Households with pets and full working days want their floors kept clean while nobody is at home. They need a robot vacuum cleaner: a battery machine that drives itself over hard floors and short carpet, passes under sofas, works along skirting boards, stops at stairs and returns to its dock. One press must start it. The owner also wants a clock for timed starts, spoken messages and a view of the room by phone. The air that leaves must be ionised and must not blow dust across the floor. The bin is emptied from above, without turning the robot over.

The robot works indoors, daily, at 5 to 35 °C. It must meet IEC 60335-2-2. The dock exists already: it supplies 19 V through two upright sprung blades, centred 24.5 and 38 mm above the floor, and the robot may arrive up to 25 mm off its middle.

The maker is a household-appliance firm with its own toolroom, plastics and metal shops, paint line and assembly. It buys castings, machined and pressed parts, rubber, springs, motors and electronics from the usual suppliers.

| Target | Limit |
|---|---|
| Volume | 100,000 a year |
| Factory cost | at most €110 |
| Circle in which it turns on the spot, brushes included | 430 mm |
| Height | 105 mm |
| Mass | 3.8 kg |
| Cleaning time on one charge | 1 h |
| Power while cleaning | 36 W |
| Suction | 1.1 kPa |
| Travel speed | at least 0.25 m/s |
| Door strips to cross | 8 mm high |
| Room for dust | at least 0.25 litre |
| Recharge | at most 5 h |
| Push that makes it stop and turn | at most 5 N |

# The design

**A round body, and what lies over the axle**

The 430 mm turning circle settles the outline. A square nose would reach further into corners, but on a body 340 mm wide its corner lies 170 × √2 = 240 mm from the centre, so it needs a circle of 480 mm. I take a disc of 346 mm with both drive wheels on its diameter. Two side brushes, centred 126 mm out and reaching 52 mm, sweep a width of 356 mm, 5 mm past the body on each side.

A caster at the tail carries the third point. The centre of mass must therefore lie a little behind the axle, and I aim for about 7 mm. Two heavy boxes compete for the middle: the bin and the battery. With the battery (about 0.42 kg) over the axle and the bin (0.18 kg) 82 mm behind it, the centre of mass would move forward by (0.42 − 0.18) × 82 / 3.3 = 6 mm, and the caster would hardly touch. So the battery goes to the rear. The bin sits over the axle, where filling it hardly changes the balance. The main brush lies 68.5 mm ahead of the axle, with the blower in front of it.

**An hour from 36 W**

One hour at 36 W needs 36 Wh. Ten nickel-metal hydride cells would do it, but they weigh over half a kilogram. Four lithium iron phosphate cells of 3 Ah give 12.8 × 3 = 38.4 Wh at 4 × 86 = 344 g, and they suit daily charging. That is 64 minutes when new. The charger gives 0.8 A and ends by a timer at 4.4 hours.

The dock's blades meet two curved brass strips, 58 mm long, at the given heights. They are blanked from 1.2 mm sheet and nickel-plated, and the blades touch the sheet's edge.

**Keeping the tyres on the floor**

Ahead of the tyres, the lowest rigid parts are the front roller at 4.5 mm and the brush frame at 5 mm. An 8 mm strip lifts the body, and rigidly mounted wheels would lose the floor. A vertical slide would carry the motor up and down and could jam with dirt. Instead the gear case itself is the arm. It swings about the motor's axis, so the motor only turns by 20° and its leads hardly move. With 60.9 mm from pivot to axle, the wheel drops 60.9 × sin 20° = 20.8 mm.

The tyre is 68 mm, as large as the roof allows: over its arch the top plate is thinned to 1.4 mm. To climb a square 8 mm edge slowly, a wheel carrying 15.5 N needs 15.5 × 21.9 = 340 N·mm. A brushed 385 motor behind three spur stages, 3.5 × 3.5 × 4.5 = 55 to 1, gives 0.32 N·m continuously and 0.9 N·m at its 2 A limit. The climb is short, so that is enough. At 85 rpm the robot travels 0.30 m/s.

The tyre load hangs outside two sintered bushes. From it the outer one carries 15.5 × 22.1 / 10.8 = 32 N, or 0.9 MPa on its 6 × 6 mm. At the current limit the last 12-tooth pinion sees 900 / 18.9 = 48 N. If one tooth takes it at its tip, about 40 N of it bends the tooth, and the root sees 6 × 40 × 1.5 / (5 × 1.1²) = 60 MPa. Acetal yields not far above that, and the root's sharp corner raises the stress. The current limit must come down, as the climb allows, or the root needs a fillet.

A tension spring of 19 N, 30 mm above the pivot, presses each tyre down with 19 × 30 / 60.9 = 9.4 N. I would like more for high sills. But the robot's weight must push the arm back to its upper stop against spring, module and friction, and I estimate that this takes about 12 N. If an arm stays down, the main brush leaves the floor.

**Dirt in, air out**

The main brush turns at 900 rpm in an opening 174 mm wide. Its bristles reach 1.5 mm past the floor line. Spiral rows run smoothly, but a helical core is dear to mould. A straight aluminium extrusion with four T-slots takes bought strips and is then twisted with them in place.

Air passes from the brush into the bin, up through a pleated filter, through the blower and out of a slot in the top, past the ion generator. A side outlet would be simpler, but it would blow along the floor. A 52 mm impeller at 15,500 rpm has a tip speed of 42 m/s. About half of 1.2 × 42² Pa is 1.06 kPa. This motor is brushless, because it runs fast for the whole hour.

The bin lifts straight up, yet both ports must seal. I lean the chamber's front wall 11.5° forward, so the bin wedges its foam from 3 to 2.2 mm. On the way out the foam is free after 0.8 / sin 11.5° = 4 mm and hardly scrubs.

Behind the inlet a ramp rises to a crest, which keeps dirt from running back. With its crest 35 mm above the floor, only about 0.21 litre would lie below it. I set it at 40 mm: 178 × 66 × 5 mm add 0.059 litre, less a little for the ramp, which brings about 0.26 litre. The filter frame arches up over the crest, so that the air keeps its 8.5 mm there, and the ports, the filter and the lid can stay low.

**Walls, stairs and people**

The bumper slides 4 mm on two guides. Each spring is set to 1 N at rest and 2 N at full travel, and the light barriers trip halfway, at about 3 N in all. Three ultrasonic sensors look through the bumper. Five infrared sensors look down. Those ahead of the tyres see an edge 48 mm before the tyre reaches it, which asks for a deceleration of 0.3² / (2 × 0.048) = 0.9 m/s². Five keys stand in the rear deck, with the clock under it; the speaker sits in the right rear flank and the camera in the nose.

**100,000 a year at €110**

At this volume nearly every plastic piece is injection moulded, so walls have draft, and where a gate lies on a seating face, a shallow pocket in the seat clears its stub. Most shells and cases are ABS; the lid and decks are polycarbonate. Gears are acetal and nylon. The axles are cold headed, which forms the wheel's hexagon without milling. Gaskets are die cut.

The cost aim makes me repeat pieces. One motor size and one motor pinion serve both wheels and the main brush, and one compound gear is used four times. The price is that the middle stage of each wheel and side-brush drive runs acetal on acetal, so I grease it.

**Wiring, assembly and service**

The main board lies over the battery. Harnesses run beside the bin chamber, 106 mm from the middle. On this board, sensor plugs have three or seven poles and motor outputs two, six or eight, so no sensor plug fits a motor output. The speaker, switch, dock and ion generator leads have two poles like the brushes, and assembly must tell them apart by their places. Before release they need different keys, as a swapped brush plug can defeat the jam limits.

Wheel modules, brush drives, blower and bumper are built aside and put into the chassis from above or from the front. The top is screwed on from below. The owner lifts out the bin and unlatches the brush frame. The battery comes out after four screws.

**Check against the brief**

- Turning circle: met, 388 mm. The side brushes are centred 142 mm from the middle and reach 52 mm further.
- Height: met, 92 mm.
- Mass: met, 3.3 kg.
- Cleaning time: not shown. A new pack gives 64 minutes if the estimated 36 W hold; after a loss of about 6% of its capacity it falls short. Cells of higher capacity are needed, unless the buyer agrees that a new pack counts.
- Power: 12.8 V × 2.8 A = 36 W by estimate, with no margin; to be tested, above all on carpet. If it draws more, the blower must slow down, which costs suction.
- Suction: missed by estimate, 1.06 of 1.1 kPa. The impeller must grow or turn faster, within the 36 W; then to be tested with a loaded filter.
- Speed: met, 0.30 m/s.
- Door strips: not shown; to be tested after a change at the caster. A slow climb of a square 8 mm edge needs a friction of 0.84, and momentum must help on smooth floors. At 0.30 m/s it lifts the robot 4.6 mm at most, so the tyres may need a softer compound. The 14 mm caster can't roll over the edge, and the washer and screw head under its swivel, down to 4.3 mm above the floor, meet the edge before the fork's slope can slide up it. The fork needs a ramp ahead of them.
- Dust: met by volume only. The cup holds about 0.28 litre to its rim, and about 0.26 litre of it lies below the crest that keeps dirt from running back. A full load leaves only 3.5 mm under the filter and buries the edge of the baffle behind the crest by 7.5 mm, so that most of the air must then pass through dust, and the ramp rises at 66°; suction with a full cup and coarse dirt on the ramp are to be tested. Only about 0.18 litre lies below the baffle, so its edge must rise or the cup grow.
- Recharge: met, 3 Ah / 0.8 A = 3.75 h, and the timer ends it at 4.4 h. A pack over 40 °C must cool first; to be tested in a room at 35 °C.
- Push: about 3 N from straight ahead, by the springs' setting. Slanting hits, which make the guides rub, are to be tested.
- Dock: met. The strips reach 29 mm to each side, against 25 mm of error.
- Stairs, short carpet, skirting boards, the way back to the dock, daily wear, 5 to 35 °C and IEC 60335-2-2: to be tested.
- Start key, clock, speech, camera, ionised air blown upward and bin emptied from above: all provided.
- Volume: the processes suit it; cycle times and cavities are to be worked out.
- Cost: not costed; the parts list must be priced before release. The shared motors and gears, the twisted extrusion and the headed axles serve it.

Two weak spots remain. A wheel that has dropped brushes against the side tufts, and the gear cases have no seal against fine dust. Tufts short enough to clear the wheel would no longer reach past the body, so their wear is to be tested. The axles need felt seals, which aren't in the model yet.

design.py (build123d, millimetres) builds the pieces and their assembly, and ends with product, the parts list, where each made piece names the folder of its shop programs. Its other words: bodies: what moves as one, the first standing still; joins: how the copies of a body hold; joints: a tree, each at 0 in the pose drawn; stops: copies that meet at the end of a range; couples: gears, screws, belts and cables; followers: pushed along until they touch; rolls: how it runs on the floor; springs: their two ends; cables: drawn only; order: each copy with the way it comes from, and how far; show: about six seconds of the product at work; along: threaded on before the wire is fixed; limbs: a latch, tab or flap that bends as part of its piece; yearly: how many are made in a year; spec: the ratings, loads, sizes and flows of such a product; drives: what moves each axis. Part 1 of 5:

FILE: design.py
"""Robot vacuum cleaner. x is to its right, y ahead, z up; the origin lies on the floor under the middle of the axle."""

import functools
import math

from build123d import *


# Mouldings: walls, drafts and bosses
SHELL = 3  # chassis, top shell and decks
WALL = 2.4
THIN = 1.8
DRAFT = 1
LEAST_DRAFT = 0.6
SHUT_OFF, LEAST_SHUT_OFF = 5, 3  # the lean of faces on which a mould's halves meet
GATE_POCKET = (10, 0.7)  # across, deep: where a gate lies on a seating face, its vestige stands free in the seat
PILOT, CLEAR, BOSS = 2.3, 3.3, 6.8  # for thread-forming screws of 2.9
SMALL_PILOT, SMALL_CLEAR, SMALL_BOSS = 1.75, 2.6, 5  # for those of 2.2
SINK = 5.7  # countersink for ISO 7050 ST2.9
FAR = 200  # beyond the robot

# Skin. The ring and the decks are round about an axis that leans back; their heights count from the top plate.
RADIUS = 173
NOSE_UP = 1.2
PLATE_Z = 74.5
SEAM, HEM = -24.5, -53
LOWER_FLANK = [(164, HEM), (170.2, -39.5), (RADIUS, SEAM)]
UPPER_FLANK = [(RADIUS, SEAM), (167.6, -8.3), (153.3, 3.9)]
GUTTER_R, PLATE_R, PLATE_FRONT, LIP_R = 146, 151, 150, 153.4
DECK_R, DOME_R, CROWN = 143.5, 940, 17.3
FLOOR_Z, PAN_R, PAN_FLARE = 8, 149.5, 31
PAN_TOP = FLOOR_Z + SHELL
RING_END, BUMPER_TRAVEL = 1, 4
BUMPER_YAW, BUMPER_SWAY, HEM_R = 0.7, 1.7, 161.8  # hit on one side the bumper turns so far, and that end moves in; the edge of its hem
LEAN = Pos(0, 0, PLATE_Z) * Rot(NOSE_UP, 0, 0)

# Tail. The caster's swivel lies inside the notch
PANEL_HALF, PANEL_Z, PANEL_R = 46, 9.5, 172.6
STRIP_Z, STRIP_R, STRIP_HALF, STRIP_W, STRIP_T = (24.5, 38), (171.9, 172.6), 29, 1.8, 1.2
TAB_X, TAB_W, TAB_Y, TAB_END = (12, 21), 6.4, -161.5, -158.2  # the strips' tabs and their screws
NOTCH_HALF, NOTCH_Z = 22.5, 17.5
CASTER_Y, TRAIL, CASTER_D, CASTER_W, CHEEK, CASTER_PIN = -146, 14, 14, 12, 4, 2.5
GRILLE_AT, GRILLE_Z, GRILLE_SLOTS, SLOT_W = 44, 32.3, [(2, 21.4), (6, 19.4), (10, 14.5)], 1.7  # degrees right of the tail; (place, length)
BAFFLE_R, SPEAKER_Z = 156.5, 36.5
SWITCH_AT, SWITCH_Z, POCKET_R = GRILLE_AT - 90, 31.5, 164.5
DATA_X, DATA_Z, DATA_R = -29.5, 33, 161.6  # beside the switch, and looking the same way
SWITCH_POCKET, DATA_POCKET, DATA_SOCKET = (23, 13), (18, 10), (9.7, 6)
DATA_NOTCH, TETHER_X, TETHER_D, TETHER_L, POCKET_FLOOR = (4.5, 6), -7.6, 1.6, 7.5, 1.4  # a nail's way under the flap's tab, and the stalk that it hangs by
POD_AT, POD_R, POD_HALF, POD_FLARE = 23, 154.5, 14, 8  # the swellings of the skirt beside the tail, which hold the rear cliff sensors

# Top
LID_REAR, LID_BOW, LID_FRONT, DECK_FRONT, SEAM_GAP = -43.7, 500, 80.5, 82.5, 0.6  # the rear seam is an arc of that radius
VENT_HALF, VENT_Y, BAND_Y = 81, 71, 88
LED_HALF, BAND_LEAD = 64, (-70, 87)  # the LED strip and the hole for its lead
SCOOP = [(8, 21), (47, 12.5), (86, -7)]  # the lid's dip toward the air outlet, on the middle line
SCOOP_R = 280  # its radius across
HINGE_Y, HINGE_Z, HINGE_D, HINGE_X, LID_OPEN = 68, 1.8, 3, 97.6, 90
KNUCKLE_X, KNUCKLE_D, HEEL, HINGE_PIN_X, HINGE_PIN_L = (79, 92.7), 6.2, 11, 82, 20
HINGE_W, HINGE_T, HINGE_UP, HINGE_TAIL = 9, 3, 3.4, 6.2  # the blocks that the pins turn in: width, tail, the pin over the seat and ahead of the screw
NAIL_Y, NAIL_H = (-42, -12), 3.2  # finger notches in the lid's sides, which the ring's slope leads into
LID_SCREWS = [(x, y) for x in (-86, 86) for y in (-24, 50)]
MAGNETS, MAGNET_H, MAGNET_SUNK = [(-121, -33), (121, -33)], 2, 1  # each pair holds the lid with 2 N
TROUGH_Z, WELL_Z = 70, 64  # floors of the air outlet and of the pockets that the lid's corners and heels swing into
KEY_R, KEY_ANGLES, KEY_D, START_D, KEY_Z, KEY_TRAVEL = 110.5, (-29, -15, 15, 29), 12.4, 17.4, 5.3, 0.25
DISPLAY_Y = -67
SIGNAL_LAMPS, SIGNAL_WINDOW = [(-33, -84), (33, -84)], (12, 7)  # battery and bin
REAR_DECK_SCREWS = [(x * s, y) for x, y in ((100, -63), (74, -88)) for s in (-1, 1)]
FRONT_DECK_SCREWS = [(-76, 98), (76, 98), (36, 106)]
PANEL_BOARD, PANEL_BOARD_Y, PANEL_BOARD_Z, BOARD_T = (128, 66), -87, -0.6, 1.6
PANEL_SCREWS = [(-58, 26), (58, 26), (-43, -27), (43, -27), (0, -5)]  # on the board
PANE_Y, PANE = 114, 25
RECEIVER_Y, RECEIVER_Z, RECEIVER_H = 147, 80.8, 11
RECEIVER_SEAT, SHELF_RIB_Z = (9.1, 4.6), 71  # its socket in the bumper's shelf
TOWERS, TOWER_Z = [(x * s, y) for x, y in ((103, -95), (72, -121), (55, 131)) for s in (-1, 1)], 54

# Bumper
WINDOW_ANGLES, WINDOW, SONAR_X, SONAR_Z, SONAR_R = (-53, 0, 53), (48, 24), 11, SEAM + 3, 167.6
LAMPS, LENS_D = [(x, z) for x in (-34, 34) for z in (43, 63)], 4.5
NOSE_BOARD, NOSE_BOARD_Y, NOSE_BOARD_Z, NOSE_SCREW_X, CAMERA_Z = (84, 32), 155.6, 53, 34, 45
GUIDE_X, GUIDE_Z, GUIDE_Y, GUIDE_L, SLEEVE_D, SLEEVE_L, FLAG_Z = 78, 40, 122, 11, 5, 30, 52
BRACKET_Z, BRACKET_SCREW = 27, (9, 7.5)
BUMP_SCREWS, BUMP_STAND, BUMP_FOOT, BEAM = (-9.5, 9.5), 5, 3.1, 8.2  # the light barriers, which trip at half the bumper's travel

# Gears: moulded involute spurs, the pinions shifted out and the wheels shifted in
MODULE, FINE_MODULE, SHIFT, BACKLASH = 0.7, 0.5, 0.3, 0.12
PINION_T, WHEEL_T, FINAL_T, BRUSH_T, BRUSH_WHEEL_T = 12, 42, 54, 28, 48
STAGE, FINE_STAGE = MODULE * (PINION_T + WHEEL_T) / 2, FINE_MODULE * (PINION_T + WHEEL_T) / 2
GEAR_W, PINION_W, FINAL_W, PIN_D, HEX, KNURL_D, TIP = 4, 5.5, 5.3, 2, 5, 5, 0.3
PIN_FLOOR, PIN_L, BRUSH_PIN_L, PIN_HOLE = 0.8, 20, 14, 2.05  # the pins' knurled ends are pressed into the case, and their tips pass through the lid
LIP_T, LIP_H = 1.2, 2  # a lid's lip, which steps into its case
KNURL_BITE, GEAR_RECESS, GEAR_WEB = 0.08, 1.6, 1.6
FINE_GEAR_W, FINE_PINION_W, PINION_L = 3, 4.3, (5, 3.8)

# Wheel module; along its case z runs outward from the motor's face, and x from the pivot to the axle
TYRE_D, TYRE_W, RIM_D, TREADS = 68, 19.6, 57, 20
AXLE_Z = TYRE_D / 2
ARM = 2 * STAGE + MODULE * (PINION_T + FINAL_T) / 2
ARM_DROP, CASE_X, CASE_H, CASE_LID_T, CASE_R = 20, 110, 17.9, 2.1, (16.8, 22.2)
COLLAR_D, STUB_D, HORN, HORN_W, HORN_PIN_L, HOOK_D, SPRING_X, ANCHOR_Y = 32, 8, 30, 13, 15.5, 5.5, 117.3, 29
HOOK_NOTCH, EYE = (1.6, 0.9), (3, 3.5)  # the spring's seats: width and depth of the horn's notch; the anchor's eye, and how far it lies from the edge
CASE_SCREWS = [(-12.8, 0), (1.5 * STAGE, 15.6), (1.5 * STAGE, -15.6), (ARM + 15, 17.7), (ARM + 15, -17.7)]
JOURNAL_D, JOURNAL_L, CLIP_SHAFT, CLIP_END, CLIP_GROOVE = (3.96, 5.96), 4.6, 4.9, 2.4, (0.2, 0.95)
GEAR_Z, TYRE_Z, HUB_Z, HUB_L = (3, 7.8, 12.3), 22.4, 25.5, 9.7
WELL_X, WELL_Y = (109.5, 132.6, 153.5), (-78.7, -39.6, 36.8)
WELL_END = -66  # behind it the floor runs on under the pivot
ROOF_Z, ARCH, ARCH_R, ARCH_WALL = 57, (-1.2, 32.4), 38.6, 1.6  # the arch clears the stretched tyre by 2 or more
ARCH_BEVEL, ARCH_RELIEF = 151, 1.6  # where its outer edge is bevelled; the top plate is thinned so much over it
DROP_X, DROP_Y, DROP_Z = 131.2, -40, ROOF_Z + 2  # the drop switch: with the horn on its stop, the horn's pin holds the lever midway in its overtravel
MOTOR_SCREW = 8
HOUSING_SCREWS = [(120, -86), (145, -47), (118, 43.5)]

# Main brush
BRUSH_Y, BRUSH_Z, TUBE_D, TUBE_HALF, ROW_HALF, ROW_TWIST = 68.5, 17.5, 16, 76, 73, 90
BRUSH_R, BLADE_R = BRUSH_Z + 1.5, BRUSH_Z  # the bristles sweep so far past the floor, which bends them; the rubber blades beat a carpet's pile
TUBE_BORE, SLOT_R, SLOT_HALF = 8, (5.2, 6.8), (2, 1.2)  # the core's T-slots: floor and lip; foot and neck
TUNNEL_R, TUNNEL_WALL, TUNNEL_HALF, TUNNEL_END = 19.6, 1.5, 90, 92
IDLER_X, IDLER_PIN_L, IDLER_HEAD = -93.6, 13, (6, 1)
BRUSH_STAGE, BRUSH_FIRST_STAGE = MODULE * (PINION_T + BRUSH_T) / 2, MODULE * (PINION_T + BRUSH_WHEEL_T) / 2
BRUSH_DRIVE_AT, BRUSH_CASE_H, BRUSH_EAR, BRUSH_SPIGOT = 52, 12.7, 22.1, 13.7
BRUSH_SHAFT_Z, BRUSH_COLLAR = (-9.6, -5.3, -3.8, WALL + 0.2), 8
BRUSH_HOUSING_SCREWS = [(x * s, y) for x, y in ((74, 99), (86, 43.5)) for s in (-1, 1)]
LATCH_X, LATCH_W, LATCH_Z, LATCH_OUT, FRAME_Z = 55, 9.5, 21, 22.9, 5
FRAME_Y, FRAME_RAMP, MOUTH_HALF = (BRUSH_Y - 28, BRUSH_Y + 35), (7, 2.2), 17.3

# Side brushes
SIDE_X, SIDE_Y, SIDE_R, SIDE_ARMS, SIDE_POSE = 126, 65, 52, 4, 35
SIDE_CASE_AT, SIDE_CASE_Z, SIDE_CASE_R, SIDE_CASE_H, SIDE_EAR = 20, 23.6, 13.2, 14.2, 17.5
SIDE_GEAR_Z, SIDE_HUB_Z, SIDE_HUB_R, SIDE_MOTOR_SCREW = (2.1, 6.1), 7, 12, 8.5
HUB_RECESS_R, HUB_RECESS_Z = 16, 15  # the hub turns up inside the pan
TUFT_ROOT, TUFT_D, TUFT_RAKE = (5.4, 11.9), 2.5, 33  # the floor of a tuft's hole (radius, height), which slopes down so many degrees

# Bin and its chamber; the front wall leans forward, and the ports are measured up along it
CHAMBER_HALF, CHAMBER_REAR, CHAMBER_FRONT, CHAMBER_WALL, SLANT = 101, -36, 36, 2.5, 11.5
BIN_Z, BIN_RIM, BIN_TOP, BIN_HALF, BIN_WALL, SEAL_GAP = PAN_TOP + CHAMBER_WALL, 43.5, 71, 92, 3, 2.2
SOFT_FOAM = 3  # the bin's two gaskets are of open-cell polyurethane foam, 8 kPa when squeezed to SEAL_GAP
CATCH_GAP, CATCH_T, CATCH_HALF, CATCH_TOP, CATCH_TRAVEL, CATCH_TURN = 4.5, 1.7, 11, 60, 1.5, 5.5  # the bin's rocking catches
WEB_T, WEB_HALF, GUIDE_RIB_Y = 1.4, 4, 19
CHUTE_Y, CHUTE_Z, CHUTE_GAP = 25, 40, 8.5  # the crest of the inlet's chute, behind which the dirt stays, and the air's way over it
PORTS = [(17.5, 60, 15), (45, 38, 18)]  # (up the wall, width, height)
FILTER, FILTER_Y = (164, 36, 8), -8
CHAMBER_SCREWS = [(-70, -42), (70, -42)]
CUP_GATE, CHAMBER_GATE = (0, -12), (0, 12)  # under their floors
PORT_WALL = Plane((0, CHAMBER_FRONT, BIN_Z), x_dir=(1, 0, 0), z_dir=(0, -math.cos(math.radians(SLANT)), math.sin(math.radians(SLANT))))

# Blower; z runs back from the volute's front face to the inlet
BLOWER_Y, BLOWER_Z, VOLUTE_H, IMPELLER_D, EYE_D, BLADES = 114, 50, 18, 52, 25, 9
SCROLL_R, SCROLL_STEP, TONGUE, DIFFUSER_R = 28.8, 3, 9.6, 46  # the first quarter's radius, and what each further one gains
OUTLET_X, OUTLET_Z, GUARD_X = (-60, -36), 66.2, 5.3
FEET, FOOT_Z = [(29, -7.5), (-29, -7.5), (42, 11)], -24  # (x, z) of the three grommets
BLOWER_SCREWS, BLOWER_STAND = [(17 * math.cos(math.radians(a)), 17 * math.sin(math.radians(a))) for a in (90, 210, 330)], 12
ION, ION_SCREWS = (-48, 0), [(-48, 12), (-42, -12)]

# Battery, main board, front roller and sensors
BAY_HALF, BAY_Y, BAY_Z = 56.5, (-118.6, -45.6), 46.4
GRIP_Y, GRIP = -61, (12, 18, 9)  # a finger's room at each end of the pack
PACK, PACK_Z, CELL_D, CELL_L, CELL_PITCH = (111, 71, 35.6), 8.8, 26.2, 65.2, 26.5
COVER_SCREWS = [(x, y) for x in (-64.5, 64.5) for y in (-106, -84)]
MAIN_BOARD, MAIN_BOARD_Y, MAIN_BOARD_Z = (124, 92), -94, 56
MAIN_SCREWS = [(x, y) for x in (-45, 45) for y in (-18, 38)]  # on the board
PLUG_Y, PLUG = -66, (16, 5)  # the pack's blades slide into a socket under the main board
ROLLER_Y, ROLLER_Z, ROLLER_D, ROLLER_L = 141.5, 14.5, 20, 54
NOSE_SCREWS = [(-40, 128), (40, 128)]
SKID_X, SKID_Y, SKID_RAMP = 32, (149.5, 164), 38  # runners that lead a sill down to the roller
CLIFF, CLIFF_Z, NOSE_CLIFF_Y, REAR_CLIFF_R = (16, 7, 12), 9.4, 121, 147
SIDE_CLIFF_R, SIDE_CLIFF_AT, SIDE_CLIFF_Z = 152, 18.5, 21  # ahead of each tyre and outside its middle; they look down through the skirt

# Sockets, JST PH with 2 mm pitch: name: (poles, x, y, the way its lead leaves in degrees), on the board
MAIN_SOCKETS = {
    "left cliff": (3, -57, 39, 180), "left side brush": (2, -57, 30, 180), "ion generator": (2, -57, 22, 180), "blower": (6, -57, 11, 180), "left wheel": (8, -57, -6, 180),
    "right cliff": (3, 57, 39, 0), "right side brush": (2, 57, 30, 0), "main brush": (2, 57, 22, 0), "nose": (7, 57, 10, 0), "right wheel": (8, 57, -12, 0),
    "data": (4, -57, -21, 180), "switch": (2, -57, -39, 180), "speaker": (2, 57, -39, 0),
    "rear left cliff": (3, -30, -41, 270), "dock": (2, 0, -41, 270), "rear right cliff": (3, 30, -41, 270),
    "panel": (9, 23, 22, 90),
}
NOSE_SOCKETS = {
    "main": (7, 14, -11.5, 270), "middle sonar": (4, -12, -11.5, 270), "cliff": (3, -23, -11.5, 270), "receiver": (3, 0, 8, 90),
    "left sonar": (4, -24, 8.5, 180), "right sonar": (4, 24, 8.5, 0), "left bump": (3, -24, -1.6, 180), "right bump": (3, 24, -1.6, 0),
}
PANEL_SOCKETS = {"main": (9, -21, 10, 90), "band": (2, -48, 12, 180)}
SOCKET_H, SOCKET_L = 4.8, 9


def tan(degrees):
    return math.tan(math.radians(degrees))


def polar(r, degrees):
    return r * math.cos(math.radians(degrees)), r * math.sin(math.radians(degrees))


def plate_z(y):
    """Height of the top plate's upper face."""
    return PLATE_Z + y * tan(NOSE_UP)


def dome_z(x, y):
    """Height of the deck over the top plate."""
    return CROWN - DOME_R + math.sqrt(DOME_R**2 - x * x - y * y)


def wall_y(z, inset=0):
    """Where the slanted front of the bin chamber lies at that height."""
    return CHAMBER_FRONT + (z - BIN_Z) * tan(SLANT) - inset / math.cos(math.radians(SLANT))


def flank_plane(degrees, z, r=0):
    """Upright on the flank, so many degrees right of the tail, looking out."""
    out = Vector(*polar(1, degrees - 90))
    return Plane(out * r + Vector(0, 0, z), x_dir=polar(1, degrees), z_dir=out)


SWITCH = flank_plane(SWITCH_AT, SWITCH_Z, POCKET_R).location
DATA = flank_plane(SWITCH_AT, DATA_Z, DATA_R).location * Pos(DATA_X, 0)


def facing(point, way):
    """The place of a screw whose head looks that way."""
    return Location(Plane(point, z_dir=way))


def drafted(sketch, z0, z1, draft=DRAFT):
    """A sketch drawn from z0 to z1, narrowing on the way."""
    body = Solid.extrude(Pos(0, 0, z0) * sketch.face(), (0, 0, z1 - z0))
    return body.draft(body.faces().sort_by(Axis.Z)[1:-1], Plane((0, 0, z0), z_dir=(0, 0, z1 - z0)), draft) if draft else body


def prism(points, z0, z1, r=0, draft=DRAFT):
    with BuildSketch() as plan:
        Polygon(*points, align=None)
        if r:
            fillet(plan.vertices(), r)
    return drafted(plan.sketch, z0, z1, draft)


def pad(x0, x1, y0, y1, z0, z1, r=0, draft=DRAFT):
    return prism([(x0, y0), (x1, y0), (x1, y1), (x0, y1)], z0, z1, r, draft)


def block(x0, x1, y0, y1, z0, z1, r=0):
    return pad(x0, x1, y0, y1, z0, z1, r, 0)


def centred(x, y, size, z0, z1, r=0, draft=0):
    return pad(x - size[0] / 2, x + size[0] / 2, y - size[1] / 2, y + size[1] / 2, z0, z1, r, draft)


def post(x, y, d, z0, z1, draft=DRAFT):
    """A round boss or core, d across at z0."""
    base, high = Plane((x, y, z0), z_dir=(0, 0, z1 - z0)), abs(z1 - z0)
    return Solid.make_cone(d / 2, d / 2 - high * tan(draft), high, base) if draft else Solid.make_cylinder(d / 2, high, base)


def bore(x, y, d, z0, z1):
    return post(x, y, d, z0, z1, 0)


def round_floor(body, r):
    """With the rim of its lowest face rounded."""
    return body.fillet(r, body.faces().sort_by(Axis.Z)[0].edges())


def round_roof(body, r):
    return body.fillet(r, body.faces().sort_by(Axis.Z)[-1].edges())


def rooted(body, z, r, way=1):
    """A wall or boss with a fillet round its root, on a patch of the level face at z that it rises or hangs from."""
    box = body.bounding_box()
    patch = centred(box.center().X, box.center().Y, (box.size.X + 2 * r + 1, box.size.Y + 2 * r + 1), z - way * 0.5, z)
    standing = (body + patch).solid()
    face = standing.faces().filter_by(Plane.XY).filter_by_position(Axis.Z, z - 0.01, z + 0.01)[0]
    return standing.fillet(r, face.inner_wires()[0].edges())


def gate_pocket(x, y, z):
    return post(x, y, GATE_POCKET[0], z, z - GATE_POCKET[1], 45)


def rod(start, end, d):
    way = Vector(end) - Vector(start)
    return Solid.make_cylinder(d / 2, way.length, Plane(start, z_dir=way))


def turned(points):
    """A revolve about z of (radius, z) corners."""
    with BuildPart() as body:
        with BuildSketch(Plane.XZ):
            Polygon(*points, align=None)
        revolve(axis=Axis.Z)
    return body.part


def seat(x, y, d, mouth, floor, lead=0.3, draft=0):
    """A bore with a lead-in at its mouth."""
    way = math.copysign(1, floor - mouth)
    return Pos(x, y) * turned([(0, mouth), (d / 2 + lead, mouth), (d / 2, mouth + way * lead), (d / 2 - abs(floor - mouth) * tan(draft), floor), (0, floor)])


def bush_seat(x, y, d, mouth, floor):
    """It grips with a short parallel land, 0.06 tight, behind a long lead-in."""
    land, r = floor + math.copysign(2.8, mouth - floor), d / 2 - 0.03
    return Pos(x, y) * turned([(0, mouth), (r + 0.2, mouth), (r, land), (r, floor), (0, floor)])


def easy(size):
    """A pocket with room for glue."""
    return size[0] + 0.2, size[1] + 0.2


def pilot(x, y, d, mouth, floor):
    """The hole in which a screw forms its thread."""
    return seat(x, y, d, mouth, floor, draft=LEAST_DRAFT)


def countersink(x, y, z, depth):
    return seat(x, y, CLEAR, z, z + depth, (SINK - CLEAR) / 2)


def hexagon(across, z0, z1, draft=0):
    return prism([polar(across / math.sqrt(3), a) for a in range(0, 360, 60)], z0, z1, 0, draft)


def belted(circles, grow=0):
    """The outline of a belt round circles (x, radius) that lie in a row."""
    rings = [(x, r + grow) for x, r in circles]
    leans = [math.degrees(math.acos((a[1] - b[1]) / (b[0] - a[0]))) for a, b in zip(rings, rings[1:])]
    on = lambda ring, degrees: Vector(ring[0], 0) + Vector(*polar(ring[1], degrees))
    with BuildSketch() as plan:
        with BuildLine():
            ThreePointArc(on(rings[0], leans[0]), on(rings[0], 180), on(rings[0], -leans[0]))
            ThreePointArc(on(rings[-1], leans[-1]), on(rings[-1], 0), on(rings[-1], -leans[-1]))
            for side in (-1, 1):
                for a, b, lean in zip(rings, rings[1:], leans):
                    Line(on(a, side * lean), on(b, side * lean))
                for ring, before, after in zip(rings[1:], leans, leans[1:]):
                    ThreePointArc(*(on(ring, side * a) for a in (before, (before + after) / 2, after)))
        make_face()
    return plan.sketch


def spur(module, teeth, z0, z1):
    """Involute teeth of 20 degrees. A pinion has a tooth on x, a wheel a gap, so that trains in a row mesh as they stand."""
    shift, pitch, pressure = SHIFT if teeth == PINION_T else -SHIFT, module * teeth / 2, math.radians(20)
    base, tip, root = pitch * math.cos(pressure), pitch + module * (1 + shift), pitch - module * (1.25 - shift)
    involute = lambda a: math.tan(a) - a
    half = lambda r: math.degrees((module * (math.pi / 2 + 2 * shift * math.tan(pressure)) - BACKLASH / 2) / (2 * pitch) + involute(pressure) - involute(math.acos(min(base / r, 1))))
    start = max(root, base)
    flank = [(root, half(start)), ((start + tip) / 2, half((start + tip) / 2)), (tip, half(tip))]
    edges, step = [], 360 / teeth
    for k in range(teeth):
        at = step * (k if teeth == PINION_T else k + 0.5)
        up, down = [polar(r, at - a) for r, a in flank], [polar(r, at + a) for r, a in reversed(flank)]
        edges += [Edge.make_three_point_arc(*up), Edge.make_line(up[-1], down[0]), Edge.make_three_point_arc(*down), Edge.make_line(down[-1], polar(root, at + step - flank[0][1]))]
    return drafted(Face(Wire(edges)), z0, z1, 0)


def both(solids):
    """These and their mirror images on the left."""
    return [*solids, *(s.mirror(Plane.YZ) for s in solids)]


CUT, KEEP = Mode.SUBTRACT, Mode.INTERSECT


# ---------------------------------------------------------------- skin


@functools.cache
def ring(inset=0, low=HEM - 1, high=10):
    """The round body between two heights, or what lies so far under its face."""
    with BuildPart() as body:
        with BuildSketch(Plane.XZ) as section:
            with BuildLine():
                ThreePointArc(*LOWER_FLANK)
                ThreePointArc(*UPPER_FLANK)
                Polyline(UPPER_FLANK[-1], (GUTTER_R, 0), (-20, 0), (-20, HEM), LOWER_FLANK[0])
            make_face()
            fillet(section.vertices().sort_by(Axis.Y)[-1], 6)
            fillet(section.vertices().group_by(Axis.Y)[0].sort_by(Axis.X)[-1], 3.6)
            if inset:
                offset(amount=-inset, kind=Kind.INTERSECTION)
            with Locations((0, low)):
                Rectangle(FAR, high - low, align=(Align.MIN, Align.MIN), mode=KEEP)
        revolve(axis=Axis.Z)
    return Rot(0, 0, 90) * body.part


@functools.cache
def pan(inset=0):
    """The floor pan with its flaring skirt."""
    z, r, high = FLOOR_Z + inset, PAN_R - inset * tan(45 - PAN_FLARE / 2), 19 + inset
    with BuildPart() as body:
        with BuildSketch(Plane.XZ) as section:
            Polygon((0, z), (r, z), (r + high * tan(PAN_FLARE), z + high), (0, z + high), align=None)
            fillet(section.vertices().group_by(Axis.Y)[0].sort_by(Axis.X)[-1], 4 - inset)
        revolve(axis=Axis.Z)
    return Rot(0, 0, 90) * body.part


@functools.cache
def dome(inset=0, r=DECK_R, low=0, edge=0):
    """The deck, or what lies so far under its face, out to r."""
    height = lambda x: CROWN - DOME_R + math.sqrt((DOME_R - inset) ** 2 - x * x)
    with BuildPart() as body:
        with BuildSketch(Plane.XZ) as section:
            with BuildLine():
                ThreePointArc(*((x, height(x)) for x in (0, r / 2, r - 0.3)))
                Polyline((r - 0.3, height(r - 0.3)), (r, low), (0, low), (0, height(0)))
            make_face()
            if edge:
                fillet(section.vertices().sort_by(Axis.X)[-2], edge)
        revolve(axis=Axis.Z)
    return body.part


def deck_skin():
    return dome(edge=3)


def deck_room():
    return dome(SHELL, DECK_R - WALL, -1, 0.6)


def under_deck(solids):
    """Bosses and ribs, ended inside the deck's wall."""
    return [s & dome(WALL / 2, DECK_R - WALL / 2, -5) for s in solids]


def tail_panel(inset=0):
    """The flat-sided swelling that carries the charging strips."""
    with BuildSketch() as plan:
        with Locations((0, 0.5)):
            Circle(PANEL_R - inset)
        half = PANEL_HALF - inset
        Polygon((-half + 4, -178), (half - 4, -178), (half + 12, -130), (-half - 12, -130), align=None, mode=KEEP)
        fillet(plan.vertices(), 10 - inset)
    with BuildPart() as panel:
        add(drafted(plan.sketch, 45, PANEL_Z + inset, 3))
        fillet(panel.edges().group_by(Axis.Z)[0], 4.5 - inset)
    return panel.part


def tail_pods(inset=0):
    """A flat-faced swelling of the skirt on each side of the tail."""
    top = FLOOR_Z + 14
    r, half = POD_R + (top - FLOOR_Z) * tan(POD_FLARE) - inset, POD_HALF + 2 - inset * 0.4
    with BuildPart() as pod:
        add(prism([(-half, -r), (half, -r), (half + 14, 14 - r), (half + 14, 30 - r), (-half - 14, 30 - r), (-half - 14, 14 - r)], top, FLOOR_Z + inset, 0, POD_FLARE))
    return both([Rot(0, 0, POD_AT) * pod.part.solid()])


def skids():
    (y0, y1), top = SKID_Y, 27
    with BuildPart() as skid:
        with BuildSketch(Plane.YZ.offset(SKID_X)):
            Polygon((y0 - 6, FLOOR_Z), (y0, FLOOR_Z), (y1, FLOOR_Z + (y1 - y0) * tan(SKID_RAMP)), (y1 + 0.2, top), (y0 - 6, top), align=None)
        extrude(amount=WALL, both=True)
        add(pad(SKID_X - 1.4, SKID_X + 1.4, 0, FAR, top, 0), mode=KEEP)
    return both([skid.part.solid()])


def hub_recess(grow=0):
    return post(SIDE_X, SIDE_Y, 2 * (HUB_RECESS_R + grow * 1.1), FLOOR_Z + (grow > 0), HUB_RECESS_Z + grow, 22)


def caster_recess(grow=0):
    with BuildPart() as recess:
        add(post(0, CASTER_Y, 2 * (24.2 + grow), 0, NOTCH_Z + grow))
        add(pad(-NOTCH_HALF - grow - 0.3, NOTCH_HALF + grow + 0.3, -FAR, CASTER_Y, 0, NOTCH_Z + grow))
    return recess.part


def well_plan(grow, z0, z1):
    """The right wheel's well, or its housing's foot; the sizes hold at the axle's height."""
    grow += (AXLE_Z - z0) * tan(LEAST_DRAFT)
    (x0, x1, x2), (y0, y1, y2) = WELL_X, WELL_Y
    corners = [(x0 - grow, y0 - grow), (x1 + grow, y0 - grow), (x1 + grow, y1 - grow), (x2 + grow, y1 - grow), (x2 + grow, y2 + grow), (x0 - grow, y2 + grow)]
    return prism(corners, z0, z1, 1 + max(grow, 0), LEAST_DRAFT)


def pivot_saddles():
    """Where the gear case's collar and stub lie, half in the chassis and half in the housing."""
    return [rod((WELL_X[0] - 5, -ARM, AXLE_Z), (WELL_X[0] + 1, -ARM, AXLE_Z), COLLAR_D + 0.3), rod((WELL_X[1] - 1, -ARM, AXLE_Z), (WELL_X[1] + 4, -ARM, AXLE_Z), STUB_D + 0.3)]


def side_case_place(side):
    return Pos(side * SIDE_X, SIDE_Y, SIDE_CASE_Z) * Rot(0, 0, 90 + side * SIDE_CASE_AT)


CLIFFS = [
    Pos(0, NOSE_CLIFF_Y, CLIFF_Z),
    *(Rot(0, 0, side * (90 + SIDE_CLIFF_AT)) * Pos(0, -SIDE_CLIFF_R, SIDE_CLIFF_Z) for side in (-1, 1)),
    *(Rot(0, 0, side * POD_AT) * Pos(0, -REAR_CLIFF_R, CLIFF_Z) for side in (-1, 1)),
]
SIDE_EARS = (-SIDE_EAR, FINE_STAGE + SIDE_EAR)
BRACKET_SCREWS = [(side * GUIDE_X + dx, GUIDE_Y - BRACKET_SCREW[1]) for side in (-1, 1) for dx in (-BRACKET_SCREW[0], BRACKET_SCREW[0])]
TAB_SCREWS = [(side * x, TAB_Y, z) for x, z in zip(TAB_X, STRIP_Z) for side in (1, -1)]
GROMMET_H, FOOT_SLEEVE_L = 6.4, 6
FOOT_SEAT = BLOWER_Z + FOOT_Z - FOOT_SLEEVE_L / 2
HINGE_AT = (LEAN * Pos(0, HINGE_Y, HINGE_Z)).position
HINGE_SEAT, HINGE_SCREW_Y = HINGE_AT.Z - HINGE_UP, HINGE_AT.Y - HINGE_TAIL


def grille_slots():
    with BuildPart() as slots:
        with BuildSketch(flank_plane(GRILLE_AT, GRILLE_Z, BAFFLE_R + 4)):
            for x, long in GRILLE_SLOTS:
                with Locations((-x, 0), (x, 0)):
                    SlotOverall(long, SLOT_W, rotation=90)
        extrude(amount=20)
    return slots.solids()


def flank_pockets():
    """The recesses of the power switch and the data socket, each with its cut-out; the latter with the notch for a nail and the hole for the flap's stalk."""
    cut_outs = (SWITCH_POCKET, (ROCKER_SWITCH_CUT_L, ROCKER_SWITCH_CUT_W)), (DATA_POCKET, easy(DATA_SOCKET))
    switch, data = (centred(0, 0, pocket, 11, 0, 1.5, DRAFT) + centred(0, 0, hole, -2, 0) for pocket, hole in cut_outs)
    notch = centred(DATA_POCKET[0] / 2, 0, (2 * DATA_NOTCH[0], DATA_NOTCH[1]), 11, 2, 1.5, DRAFT)
    return [SWITCH * switch, DATA * (data + notch + bore(TETHER_X, 0, TETHER_D + 0.4, -2, 0))]


def strip_grooves():
    """They are drawn the same way as the grille, so their ends and the slots for the tabs lie aslant."""
    grooves, slant = [], tan(GRILLE_AT)
    for z, r, tab in zip(STRIP_Z, STRIP_R, TAB_X):
        swept = lambda x, half, y0, y1, y: Polygon((x - half + (y - y1) * slant, y1), (x - half + (y - y0) * slant, y0), (x + half + (y - y0) * slant, y0), (x + half + (y - y1) * slant, y1), align=None, mode=Mode.PRIVATE)
        with BuildSketch() as plan:
            add(swept(0, STRIP_HALF + 1.1, -r - 8, 9 - r, 3.8 - r))
            with Locations((0, 0.5)):
                Circle(r - STRIP_W, mode=CUT)
            add([swept(x, TAB_W / 2 + 1.8, -r - 8, 6.4 - r, 3.8 - r) for x in (-tab, tab)])
        grooves.append(drafted(plan.sketch, z - STRIP_T / 2 - 0.05, z + STRIP_T / 2 + 0.05, 0))
    return grooves


def board_rib():
    """It stands on the bay's rear wall, with a fillet on each side."""
    (x0, x1), wall = (13, 15.6), BAY_Y[0] - SHELL
    with BuildSketch() as plan:
        Polygon((x0, -137), (x1, -137), (x1, wall), (x1 + 2, wall), (x1 + 2, wall + 2.4), (x0 - 2, wall + 2.4), (x0 - 2, wall), (x0, wall), align=None)
        fillet([v for v in plan.vertices() if v.Y > wall - 1 and x0 - 1 < v.X < x1 + 1], 1)
    return drafted(plan.sketch, 9, MAIN_BOARD_Z, LEAST_DRAFT)


def make_chassis():
    behind = block(-FAR, FAR, -FAR, RING_END, 0, 99)
    inside_skirt = pan(WALL / 2) + block(-FAR, FAR, -FAR, FAR, 21, 99)
    side_screws = [tuple((side_case_place(side) * Pos(x, 0)).position)[:2] for side in (-1, 1) for x in SIDE_EARS]
    bosses = [(side * x, y, AXLE_Z) for side in (-1, 1) for x, y in HOUSING_SCREWS] + [(x, y, SIDE_CASE_Z) for x, y in side_screws]
    bosses += [(x, y, BRACKET_Z) for x, y in BRACKET_SCREWS] + [(x, BLOWER_Y - z, FOOT_SEAT) for x, z in FEET]
    with BuildPart() as room:
        add([pan(SHELL), LEAN * ring(SHELL, high=SEAM) & block(-FAR, FAR, -FAR, RING_END + 1, 0, 99), tail_panel(SHELL), *tail_pods(SHELL)])
        add(rooted(caster_recess(SHELL), PAN_TOP, 1.2), mode=CUT)
        fillet(room.edges().filter_by_position(Axis.Z, NOTCH_Z + SHELL - 0.01, NOTCH_Z + SHELL + 0.01).sort_by(Axis.Y)[0], SHELL / 2)  # the tail's wall on the caster's roof
        for x, r, z, (wide, high), notch in ((0, POCKET_R, SWITCH_Z, SWITCH_POCKET, 0), (DATA_X, DATA_R, DATA_Z, DATA_POCKET, DATA_NOTCH[0] + 2)):
            add(Rot(0, 0, SWITCH_AT) * pad(x - wide / 2 - THIN, x + wide / 2 + notch + THIN, -FAR, POCKET_FLOOR - r, 18, z + high / 2 + THIN, 0, LEAST_DRAFT), mode=CUT)
    with BuildPart() as chassis:
        add([pan(), LEAN * ring(high=SEAM) & behind, tail_panel(), *tail_pods(), *skids()])
        add([room.part, round_roof(caster_recess(), SHELL / 2), LEAN * block(-FAR, FAR, RING_END - 1.1, FAR, HEM - 0.5, 0) - behind], mode=CUT)
        add(LEAN * turned([(RADIUS - 2.3, SEAM - 0.5), (RADIUS - 1.3, SEAM - 0.5), (RADIUS - 1.3, SEAM + 1.5), (RADIUS - 2.3, SEAM + 1.5)]) & block(-FAR, FAR, -FAR, RING_END - 4, 0, 99))  # lip for the top shell
        add(bumper_tongues(HEM, SEAM, 160))
        # wheel wells, battery bay, roller well, screw towers and bosses
        roller_well = lambda grow, z0: pad(-ROLLER_L / 2 - 1 - grow, ROLLER_L / 2 + 1 + grow, ROLLER_Y - 11.5 - grow, ROLLER_Y + 11.5 + grow, z0, ROLLER_Z + 11 + grow, 2 + grow)
        pin_slot = lambda grow, z0: pad(-ROLLER_L / 2 - 6.4 - grow, ROLLER_L / 2 + 6.4 + grow, ROLLER_Y - 1.65 - grow, ROLLER_Y + 1.65 + grow, z0, ROLLER_Z + 1.5 + grow, 0, LEAST_DRAFT)
        bay = lambda grow, z0: pad(-BAY_HALF - grow, BAY_HALF + grow, BAY_Y[0] - grow, BAY_Y[1] + grow, z0, BAY_Z + grow, 2.2 + grow, LEAST_DRAFT)
        grips = lambda grow, z0: both([pad(BAY_HALF - 4 + 2 * grow, BAY_HALF + GRIP[0] + grow, GRIP_Y - GRIP[1] / 2 - grow, GRIP_Y + GRIP[1] / 2 + grow, z0, FLOOR_Z + GRIP[2] + grow, 2 + grow)])
        baffle = Rot(0, 0, GRILLE_AT) * pad(-17, 17, -BAFFLE_R - 2.2, -BAFFLE_R, 12, SPEAKER_Z + 9, 0, LEAST_DRAFT)
        standing = [*both([rooted(well_plan(2, 9, AXLE_Z), PAN_TOP, 1)]), rooted(round_roof(roller_well(2, 9), 3), PAN_TOP, 1), pin_slot(2, 9), baffle]
        standing += [*(post(x, y, BOSS, 9, z, LEAST_DRAFT) for x, y, z in bosses), *both([rooted(round_roof(hub_recess(WALL), 1.5 * WALL), PAN_TOP, WALL / 2)])]
        holder = lambda place: place * centred(0, 0, (CLIFF[0] + 3.2, CLIFF[1] + 3.2), 9 - place.position.Z, 6.6, 1.5, LEAST_DRAFT)
        standing += [holder(place) for place in CLIFFS[1:3]]
        standing += both([pad(HOUSING_SCREWS[2][0] - 2, HOUSING_SCREWS[2][0] + 2, WELL_Y[2] + 1, HOUSING_SCREWS[2][1] - 2, 9, AXLE_Z - 1, 0, LEAST_DRAFT)])
        add([s & inside_skirt for s in standing])
        add([rooted(round_roof(bay(SHELL, 9), 1.5 * SHELL), PAN_TOP, SHELL / 2) - caster_recess(1), *grips(2, 9), post(0, CASTER_Y, 7.6, NOTCH_Z + 1, NOTCH_Z + 12)])
        add([rooted(post(x, y, 13, 9, TOWER_Z), PAN_TOP, 1) & inside_skirt for x, y in TOWERS])
        add([post(x, y, BOSS, 9, 18) for x, y in COVER_SCREWS + NOSE_SCREWS] + [post(x, y, SMALL_BOSS + 0.4, NOTCH_Z + 1, z - STRIP_T / 2) for x, y, z in TAB_SCREWS])
        add([post(x, MAIN_BOARD_Y + y, BOSS, BAY_Z + 1, MAIN_BOARD_Z) for x, y in MAIN_SCREWS])
        add([holder(place) for place in (CLIFFS[0], *CLIFFS[3:])])
        # ribs: under the board's rear edge, across the floor beside the bay, and round the bin chamber
        add(both([board_rib() - caster_recess(1), pad(58, 98, -95.8, -94.2, 9, 18), pad(58, 108, -78.8, -77.2, 9, 17), pad(58, 108, -60.8, -59.2, 9, 17), pad(84.2, 85.8, -108, -47, 9, 16),
                  pad(CHAMBER_HALF + 2.8, 108, -21, -19, 9, 18), pad(CHAMBER_HALF + 2.8, 108, 19, 21, 9, 18), pad(29, 31, -44, CHAMBER_REAR - 2.8, 9, 18)]))
        under_pivot = pad(*WELL_X[:2], WELL_Y[0], WELL_END + 2, AXLE_Z + 1, 9, 1, LEAST_DRAFT) & (pan(SHELL) + block(0, FAR, -FAR, 0, 25, 40))
        add([*both([well_plan(0, 0, AXLE_Z + 1) & block(0, FAR, WELL_END, FAR, 0, 99), under_pivot, *pivot_saddles()]), round_roof(bay(0, 7), SHELL / 2), *grips(0, 7), round_roof(roller_well(0, 0), 1), pin_slot(0, 7)], mode=CUT)
        add([pad(x - 0.9, x + 0.9, BAY_Y[0] - 1, BAY_Y[1] + 1, BAY_Z + 1, PACK_Z + PACK[2]) for x in (-38, -14, 14, 38)])  # they hold the battery down
        add([*(post(x, y, 9.2, 7, TOWER_Z - WALL) for x, y in TOWERS), *(bore(x, y, CLEAR, 50, 60) for x, y in TOWERS)], mode=CUT)
        add([pilot(x, y, PILOT, z, max(z - 12, 11 + max(math.hypot(x, y) - 146, 0) * 1.6)) for x, y, z in bosses], mode=CUT)
        add([pilot(x, y, PILOT, FLOOR_Z, 16.5) for x, y in COVER_SCREWS + NOSE_SCREWS] + [pilot(0, CASTER_Y, PILOT, NOTCH_Z, NOTCH_Z + 10.4)], mode=CUT)
        add([pilot(x, y, SMALL_PILOT, z - STRIP_T / 2, z - STRIP_T / 2 - 5.3) for x, y, z in TAB_SCREWS], mode=CUT)
        add([pilot(x, MAIN_BOARD_Y + y, PILOT, MAIN_BOARD_Z, BAY_Z + 1.1) for x, y in MAIN_SCREWS] + [centred(0, PLUG_Y, (PLUG[0] + 4, PLUG[1] + 4), 45, 50, 1)], mode=CUT)
        add([countersink(x, y, FLOOR_Z, SHELL) for x, y in BRUSH_HOUSING_SCREWS + CHAMBER_SCREWS] + [gate_pocket(*CHAMBER_GATE, PAN_TOP)], mode=CUT)
        add([place * (centred(0, 0, (CLIFF[0] + 0.4, CLIFF[1] + 0.4), 8, 0, 0, LEAST_DRAFT) + centred(0, 0, (CLIFF[0] - 3, CLIFF[1] - 2), 7 - place.position.Z, 0, 0, LEAST_DRAFT)) for place in CLIFFS], mode=CUT)
        # openings for the brushes
        add([centred(0, BRUSH_Y, (2 * TUNNEL_END + 0.8, 2 * (TUNNEL_R + TUNNEL_WALL) + 1.4), 7, 12, 1), centred(-95, BRUSH_Y, (16, 13), 7, 12), block(85, 109.5, BRUSH_Y - 14, BRUSH_Y + 24, 7, 12)], mode=CUT)
        add([centred(x, BRUSH_Y, (11, 2 * LATCH_OUT + 5.4), 7, 12) for x in (-LATCH_X, LATCH_X)] + both([round_roof(hub_recess(), WALL / 2), bore(SIDE_X, SIDE_Y, 12, HUB_RECESS_Z, HUB_RECESS_Z + SHELL)]), mode=CUT)
        # the tail's openings
        add(flank_plane(GRILLE_AT, SPEAKER_Z, BAFFLE_R) * (bore(0, 0, 22, -1, 3) + block(-11, 11, 0, 20, -1, 3)), mode=CUT)
        add([*grille_slots(), *flank_pockets(), *strip_grooves()], mode=CUT)
    return chassis.part


def swayed(inset, low, high):
    """The ring's right side, where it lies when the bumper's end is pushed in."""
    return Pos(-BUMPER_SWAY, 0) * LEAN * ring(inset, low, high)


def bumper_tongues(low, high, inner):
    """They close the gap behind the bumper's ends, and stand back from them so that the bumper can turn."""
    across = lambda reach: block(inner, FAR, RING_END - 3, RING_END + reach, 0, 99)
    tongue = (LEAN * ring(2.8, low, high) & across(0)) + (swayed(2.8, low, high) & across(8)) - swayed(4.6, low - 1, high + 1)
    return both(tongue.solids())


def top_trough(grow=0):
    """The air outlet's trough, and the pockets for the lid's corners and heels."""
    top, (x0, x1) = 80, OUTLET_X
    vent = [(-VENT_HALF - grow, 62 - grow), (VENT_HALF + grow, 62 - grow), (VENT_HALF + grow, 90 + grow), (x1 + 2 + grow, 90 + grow), (x1 + 2 + grow, BLOWER_Y + grow), (x0 - 2 - grow, BLOWER_Y + grow), (x0 - 2 - grow, 90 + grow), (-VENT_HALF - grow, 90 + grow)]
    near, back, inner = 70.7 - grow, HINGE_Y - HINGE_Z - 0.6 - grow, VENT_HALF - 6.6 - grow
    h0, h1 = KNUCKLE_X[0] - 0.8 - grow, KNUCKLE_X[1] + 0.8 + grow
    corner = [(inner, near), (h0, near), (h0, back), (h1, back), (h1, near), (105 - grow, near), (105 - grow, back), (140, back), (140, 86 + grow), (inner, 86 + grow)]
    with BuildPart() as trough:
        add(both([prism(corner, top, WELL_Z - grow, 0, NOSE_UP) & post(0, 0, 2 * (GUTTER_R + 0.2 + grow * 0.8), top, 50)]))
        add(prism(vent, top, TROUGH_Z - grow, 2 + grow / 2))
    return trough.part


def make_top_shell():
    behind, under = block(-FAR, FAR, -FAR, RING_END, 0, 99), LEAN * block(-FAR, FAR, -FAR, FAR, -60, -WALL / 2)
    with BuildPart() as shell:
        add(LEAN * (ring(low=SEAM) - ring(SHELL, low=SEAM) - bore(0, 0, 2 * RADIUS - 2.2, SEAM - 1, SEAM + 1.7)) & behind)
        add(LEAN * bore(0, 0, 2 * PLATE_R, -SHELL, 0) & block(-FAR, FAR, RING_END, PLATE_FRONT, 0, 99))
        add([tongue & pad(-FAR, FAR, RING_END - 3, FAR, 80, 40) for tongue in bumper_tongues(SEAM, 10, 149.5)])
        add(both([LEAN * pad(WELL_X[1] - 5, ARCH_BEVEL + 2, -15, 17, -SHELL - 1, ARCH_RELIEF - SHELL, 2)]), mode=CUT)  # room for the wheel arches
        add(top_trough(WALL) & under)
        add([post(x, y, BOSS + 0.4, 80, TOWER_Z, LEAST_DRAFT) & under for x, y in TOWERS])
        add([post(x, y, 9.4, plate_z(y) - 1, plate_z(y) - MAGNET_H - 2) for x, y in MAGNETS])
        # seats of the hinge blocks, stops for the lid frame's heels, and ribs that keep the pins in
        add(both([post(HINGE_X, HINGE_SCREW_Y, BOSS + 0.4, HINGE_SEAT, HINGE_SEAT - 8.6), pad(HINGE_X - 7, HINGE_X + 7, HINGE_SCREW_Y - 6, HINGE_Y + 1, HINGE_SEAT, HINGE_SEAT - SHELL)]))
        add(top_trough(), mode=CUT)
        pin_end, half = HINGE_PIN_X + HINGE_PIN_L, HINGE_W / 2 + 0.3
        add(both([pad(KNUCKLE_X[0] + 2.6, KNUCKLE_X[1] - 0.6, HINGE_Y - 3.5, HINGE_Y - WALL / 2 + 0.25, WELL_Z - 1, WELL_Z + 4.4, 0, NOSE_UP), pad(pin_end + 0.6, pin_end + 2.6, HINGE_Y - 2, HINGE_Y + 2, HINGE_SEAT, HINGE_AT.Z + 1)]))
        add(both([block(KNUCKLE_X[0] - 1, HINGE_X, HINGE_Y - 3.6, 72, HINGE_SEAT, 80), block(HINGE_X - half, HINGE_X + half, HINGE_SCREW_Y - 4, 72, HINGE_SEAT, 80), bore(*LID_SCREWS[-1], 7, 70, 80)]), mode=CUT)  # room for knuckles, blocks and screw heads
        add([pad(x - 0.7, x + 0.7, 72, 83, TROUGH_Z - 1, 74.4) for x in range(-60, 61, 10)])  # vanes in the outlet
        add([pilot(x, y, PILOT, TOWER_Z, plate_z(y) - 2.4) for x, y in TOWERS] + both([pilot(HINGE_X, HINGE_SCREW_Y, PILOT, HINGE_SEAT, HINGE_SEAT - 7.2)]), mode=CUT)
        add([LEAN * bore(x, y, 6.1, -MAGNET_H, 1) for x, y in MAGNETS] + [LEAN * bore(x, y, CLEAR, -4, 1) for x, y in REAR_DECK_SCREWS + FRONT_DECK_SCREWS], mode=CUT)
        add(LEAN * pad(-GATE_POCKET[0] / 2, GATE_POCKET[0] / 2, 0.2 - DECK_R, 4 - DECK_R, 0, -GATE_POCKET[1], 1, 10), mode=CUT)  # under the rear deck's gate
        # windows: bin, panel board, top of the volute, blower outlet, receiver, lead of the light band
        add([block(-CHAMBER_HALF - 0.8, CHAMBER_HALF + 0.8, CHAMBER_REAR - 0.8, wall_y(PLATE_Z), 66, 82, 7), centred(0, PANEL_BOARD_Y, (PANEL_BOARD[0] + 4, PANEL_BOARD[1] + 4), 66, 82, 4),
             block(-24, 27, 93.4, BLOWER_Y + 6, 72, 82, 2), block(*OUTLET_X, BLOWER_Y - VOLUTE_H, BLOWER_Y - 2, 60, 72, 1), centred(0, RECEIVER_Y, (23, 30), 72, 82, 10), centred(BAND_LEAD[0], BAND_LEAD[1] - 1.5, (3, 6), 66, 72, 1.4)], mode=CUT)
    return shell.part


def hinge_bore(x0, x1):
    return rod((x0, 0, HINGE_UP), (x1, 0, HINGE_UP), HINGE_D + 0.2)

def make_hinge_block():
    """A closed eye for the lid's pin, on a tail that is screwed down; built on its seat."""
    r, rear = KNUCKLE_D / 2, -HINGE_TAIL - 3.6
    with BuildPart() as bearing:
        with BuildSketch(Plane.YZ):
            with BuildLine():
                arch = CenterArc((0, HINGE_UP), r, 2, 176)
                Polyline(arch @ 1, (-r - 0.02, HINGE_T), (rear + 0.1, HINGE_T), (rear, 0), (r + 0.1, 0), arch @ 0)
            make_face()
        extrude(amount=HINGE_W, both=True)
        add(centred(0, 0, (HINGE_W, 30), 0, 10, 0, DRAFT), mode=KEEP)
        add([hinge_bore(-HINGE_W, HINGE_W), bore(0, -HINGE_TAIL, CLEAR, 0, HINGE_T)], mode=CUT)
    return bearing.part


def key_places():
    """Each key, with its diameter; its -y side is the low one."""
    return [(Rot(0, 0, a) * Pos(0, -KEY_R), d) for a, d in [(0, START_D), *((a, KEY_D) for a in KEY_ANGLES)]]


def behind_seam(ahead, draft):
    """What lies behind the lid's seam, or behind a line so far ahead of it; the draft leans its face forward."""
    r = LID_BOW + ahead
    return Pos(0, LID_REAR - LID_BOW) * turned([(0, -1), (r - tan(draft), -1), (r + 20 * tan(draft), 20), (0, 20)])


def make_rear_deck():
    panel_bosses = [(x, PANEL_BOARD_Y + y) for x, y in PANEL_SCREWS]
    with BuildPart() as deck:
        add(deck_skin() & behind_seam(-SEAM_GAP, -DRAFT))
        add(deck_room() & behind_seam(0.3 - SEAM_GAP - WALL, -DRAFT), mode=CUT)
        add(under_deck([post(x, y, BOSS + 0.4, 18, 0) for x, y in REAR_DECK_SCREWS] + [post(x, y, SMALL_BOSS + 0.4, 18, PANEL_BOARD_Z + BOARD_T) for x, y in panel_bosses]))
        add(under_deck([place * post(0, 0, d + 3.4, 18, KEY_Z + 1.45) for place, d in key_places()] + [place * post(0, d / 2 + 1.6, 1.7, 10, KEY_Z + 0.2) for place, d in key_places()]))
        add(under_deck([centred(0, DISPLAY_Y, (46, 21), 18, 8.5, 1.5, DRAFT)]))  # light box; the digits shine through the thinned deck, whose paint is only a mist there
        add(centred(0, DISPLAY_Y, (43, 18), 8, 18, 0.5, DRAFT) & dome(1.5), mode=CUT)
        add(under_deck([centred(x, y, (SIGNAL_WINDOW[0] + 3.2, SIGNAL_WINDOW[1] + 3.2), 18, 3, 1.5, LEAST_DRAFT) for x, y in SIGNAL_LAMPS]))  # a light box over each signal lamp
        add([centred(x, y, SIGNAL_WINDOW, 2, 18, 0.5, LEAST_DRAFT) & dome(1.5) for x, y in SIGNAL_LAMPS], mode=CUT)
        add([place * post(0, 0, d + 0.5, KEY_Z + 0.9, 14, LEAST_DRAFT) for place, d in key_places()], mode=CUT)
        add([pilot(x, y, PILOT, 0, dome_z(x, y) - 1.8) for x, y in REAR_DECK_SCREWS] + [pilot(x, y, SMALL_PILOT, PANEL_BOARD_Z + BOARD_T, dome_z(x, y) - 1.9) for x, y in panel_bosses], mode=CUT)
    return deck.part


def key(d):
    """Its face follows the deck, its socket grips the switch's button, and a peg of the deck stands in the notch of its flange."""
    with BuildPart() as cap:
        add([post(0, 0, d + 0.1, 1, 8), bore(0, 0, d + 5, 0, 1)])
        add(Pos(0, KEY_R, -KEY_Z) * dome(-0.25), mode=KEEP)
        add(post(0, 0, d - 2.8, 0, 8) & Pos(0, KEY_R, -KEY_Z) * dome(1.4), mode=CUT)
        add(post(0, 0, 6.2, 4.8, 0))
        add([block(-1, 1, d / 2 + 0.6, d, 0, 2), seat(0, 0, TACT_SWITCH_BUTTON - 0.06, 0, TACT_SWITCH_H - KEY_Z + PANEL_BOARD_Z + BOARD_T, 0.2)], mode=CUT)
    return cap.part


def make_key():
    return key(KEY_D)


def make_start_key():
    return key(START_D)


@functools.cache
def scoop(inset=0):
    """What the lid gives up to the air outlet."""
    with BuildPart() as dip:
        with BuildSketch(Plane.YZ):
            with BuildLine():
                floor = ThreePointArc(*((y, z - inset) for y, z in SCOOP))
                Polyline(floor @ 1, (SCOOP[-1][0], 60), (SCOOP[0][0], 60), floor @ 0)
            make_face()
        revolve(axis=(axis := Axis((0, 0, SCOOP_R), (0, 1, 0))), revolution_arc=70)
    return dip.part.rotate(axis, -35)


def nail_notches():
    return both([pad(130, FAR, *NAIL_Y, -1, NAIL_H, 0, 20)])


def make_lid():
    with BuildPart() as lid:
        add(deck_skin() - behind_seam(0, DRAFT))
        add(scoop(), mode=CUT)
        add(deck_room() - behind_seam(WALL - 0.3, DRAFT) - scoop(SHELL + 0.3), mode=CUT)
        add([block(-FAR, FAR, LID_FRONT, FAR, -1, 20), prism([(-VENT_HALF + 10, VENT_Y), (VENT_HALF - 10, VENT_Y), (VENT_HALF + 10, VENT_Y + 20), (-VENT_HALF - 10, VENT_Y + 20)], -1, 20, 4, 0)], mode=CUT)
        add(under_deck([post(x, y, BOSS + 0.4, 18, HINGE_Z + WALL / 2) for x, y in LID_SCREWS]))
        add([pilot(x, y, PILOT, HINGE_Z + WALL / 2, max(dome_z(x, y) - 1.7, 10.6)) for x, y in LID_SCREWS], mode=CUT)
        add(nail_notches(), mode=CUT)
    return lid.part


def hinge_pin_holes():
    return both([rod((HINGE_PIN_X, HINGE_Y, HINGE_Z), (FAR, HINGE_Y, HINGE_Z), HINGE_D + 0.06)])


def make_lid_frame():
    """The lid's inner skin, with the knuckles for the steel hinge pins, which lie captive between the holes' floors and the top shell's ribs."""
    low, high, (x0, x1) = HINGE_Z - WALL / 2, HINGE_Z + WALL / 2, KNUCKLE_X
    with BuildPart() as frame:
        with BuildSketch(Plane.XY.offset(low)):
            Circle(DECK_R - 4.5)
            with Locations((0, 7.5)):
                Rectangle(2 * DECK_R, 96, mode=KEEP)
            with Locations(*((side * (x0 + x1) / 2, HINGE_Y + HEEL) for side in (-1, 1))):  # hinge arms; their heels stop the open lid
                Rectangle(x1 - x0, 14 + HEEL, align=(Align.CENTER, Align.MAX))
        extrude(amount=WALL)
        add(both([rod((x0, HINGE_Y, HINGE_Z), (x1, HINGE_Y, HINGE_Z), KNUCKLE_D), *(pad(x - 1.5, x + 1.5, -34, HINGE_Y + HEEL - 0.2, high - 1, high + 3.8) for x in (x0 + 1.7, x1 - 1.6))]))
        add(Pos(0, HINGE_Y + 1, high + 3.8) * Rot(-18, 0, 0) * block(-FAR, FAR, -2, 20, 0, 10), mode=CUT)
        add([centred(0, y, (220, 1.4), high - 1, high + 3.5, 0, DRAFT) for y in (-34, 3, 38)] + [centred(x, 2, (1.4, 72), high - 1, high + 3.4, 0, DRAFT) for x in (-105, -60, -20, 20, 60, 105)])
        add([post(x, y, 9.2, high - 1, low + 4.3) for x, y in MAGNETS])
        add([bore(x, y, 6.1, 0, low + MAGNET_SUNK + MAGNET_H) for x, y in MAGNETS] + [bore(x, y, CLEAR, 0, 4) for x, y in LID_SCREWS] + hinge_pin_holes(), mode=CUT)
    return frame.part


PANE_PLACE = Pos(0, PANE_Y, dome_z(0, PANE_Y) - 1) * Rot(-math.degrees(math.asin(PANE_Y / DOME_R)), 0, 0)


def make_front_deck():
    x0, x1 = OUTLET_X
    plenum = lambda grow: [(-VENT_HALF - 1 - grow, 80), (VENT_HALF + 1 + grow, 80), (VENT_HALF + 1 + grow, 91.4 + grow), (x1 + 4 + grow, 91.4 + grow), (x1 + 4 + grow, BLOWER_Y + 2 + grow), (x0 - 4 - grow, BLOWER_Y + 2 + grow), (x0 - 4 - grow, 91.4 + grow), (-VENT_HALF - 1 - grow, 91.4 + grow)]
    with BuildPart() as deck:
        add(deck_skin() & block(-FAR, FAR, DECK_FRONT, FAR, 0, 20))
        add(deck_room() - centred(0, RECEIVER_Y, (27.4, 34.4), 12, -2, 12, DRAFT), mode=CUT)
        add(under_deck([(prism(plenum(1.6), 16, 0) - prism(plenum(0), -1, 16)) & block(-FAR, FAR, 86.5, FAR, 0, 20)] + [post(x, y, BOSS + 0.4, 16, 0) for x, y in FRONT_DECK_SCREWS]))
        add([centred(0, RECEIVER_Y, (23, 30), 12, -2, 10, DRAFT), centred(0, 80, (2 * VENT_HALF + 0.3, 2 * (BAND_Y - 80) + 0.3), 0, 20)], mode=CUT)
        add(PANE_PLACE * (centred(0, 0, (PANE + 0.3, PANE + 0.3), 0, 5, 1) + gate_pocket(0, 0, 0)), mode=CUT)
        add([pilot(x, y, PILOT, 0, dome_z(x, y) - 1.4) for x, y in FRONT_DECK_SCREWS], mode=CUT)
    return deck.part


def make_deck_pane():
    """The dark square that lies in the front deck."""
    with BuildPart() as pane:
        add(centred(0, 0, (PANE, PANE), 0, 1.7, 1))
    return pane.part


def make_light_band():
    """The lit lip over the air outlet; its tongue is bonded under the front deck."""
    with BuildPart() as band:
        add(pad(-VENT_HALF, VENT_HALF, DECK_FRONT, BAND_Y, 0, 20, 0, LEAST_DRAFT) & dome())
        add(block(1 - VENT_HALF, VENT_HALF - 1, BAND_Y - 1, BAND_Y + 3, 0, 20) & dome(SHELL + 0.1))
        add([dome(7, low=-5), dome(4.9) & pad(-FAR, FAR, DECK_FRONT + 2, FAR, 0, 20, 0, LEAST_DRAFT)], mode=CUT)
    return band.part


def window_plane(degrees):
    """Behind a sensor window, looking out."""
    return flank_plane(180 - degrees, SEAM)


def oval(size, z0, z1):
    with BuildSketch() as plan:
        SlotOverall(*size)
    return drafted(plan.sketch, z0, z1, 0)


def bumper_windows():
    return [LEAN * window_plane(a).location * oval(WINDOW, 160, 180) for a in WINDOW_ANGLES]
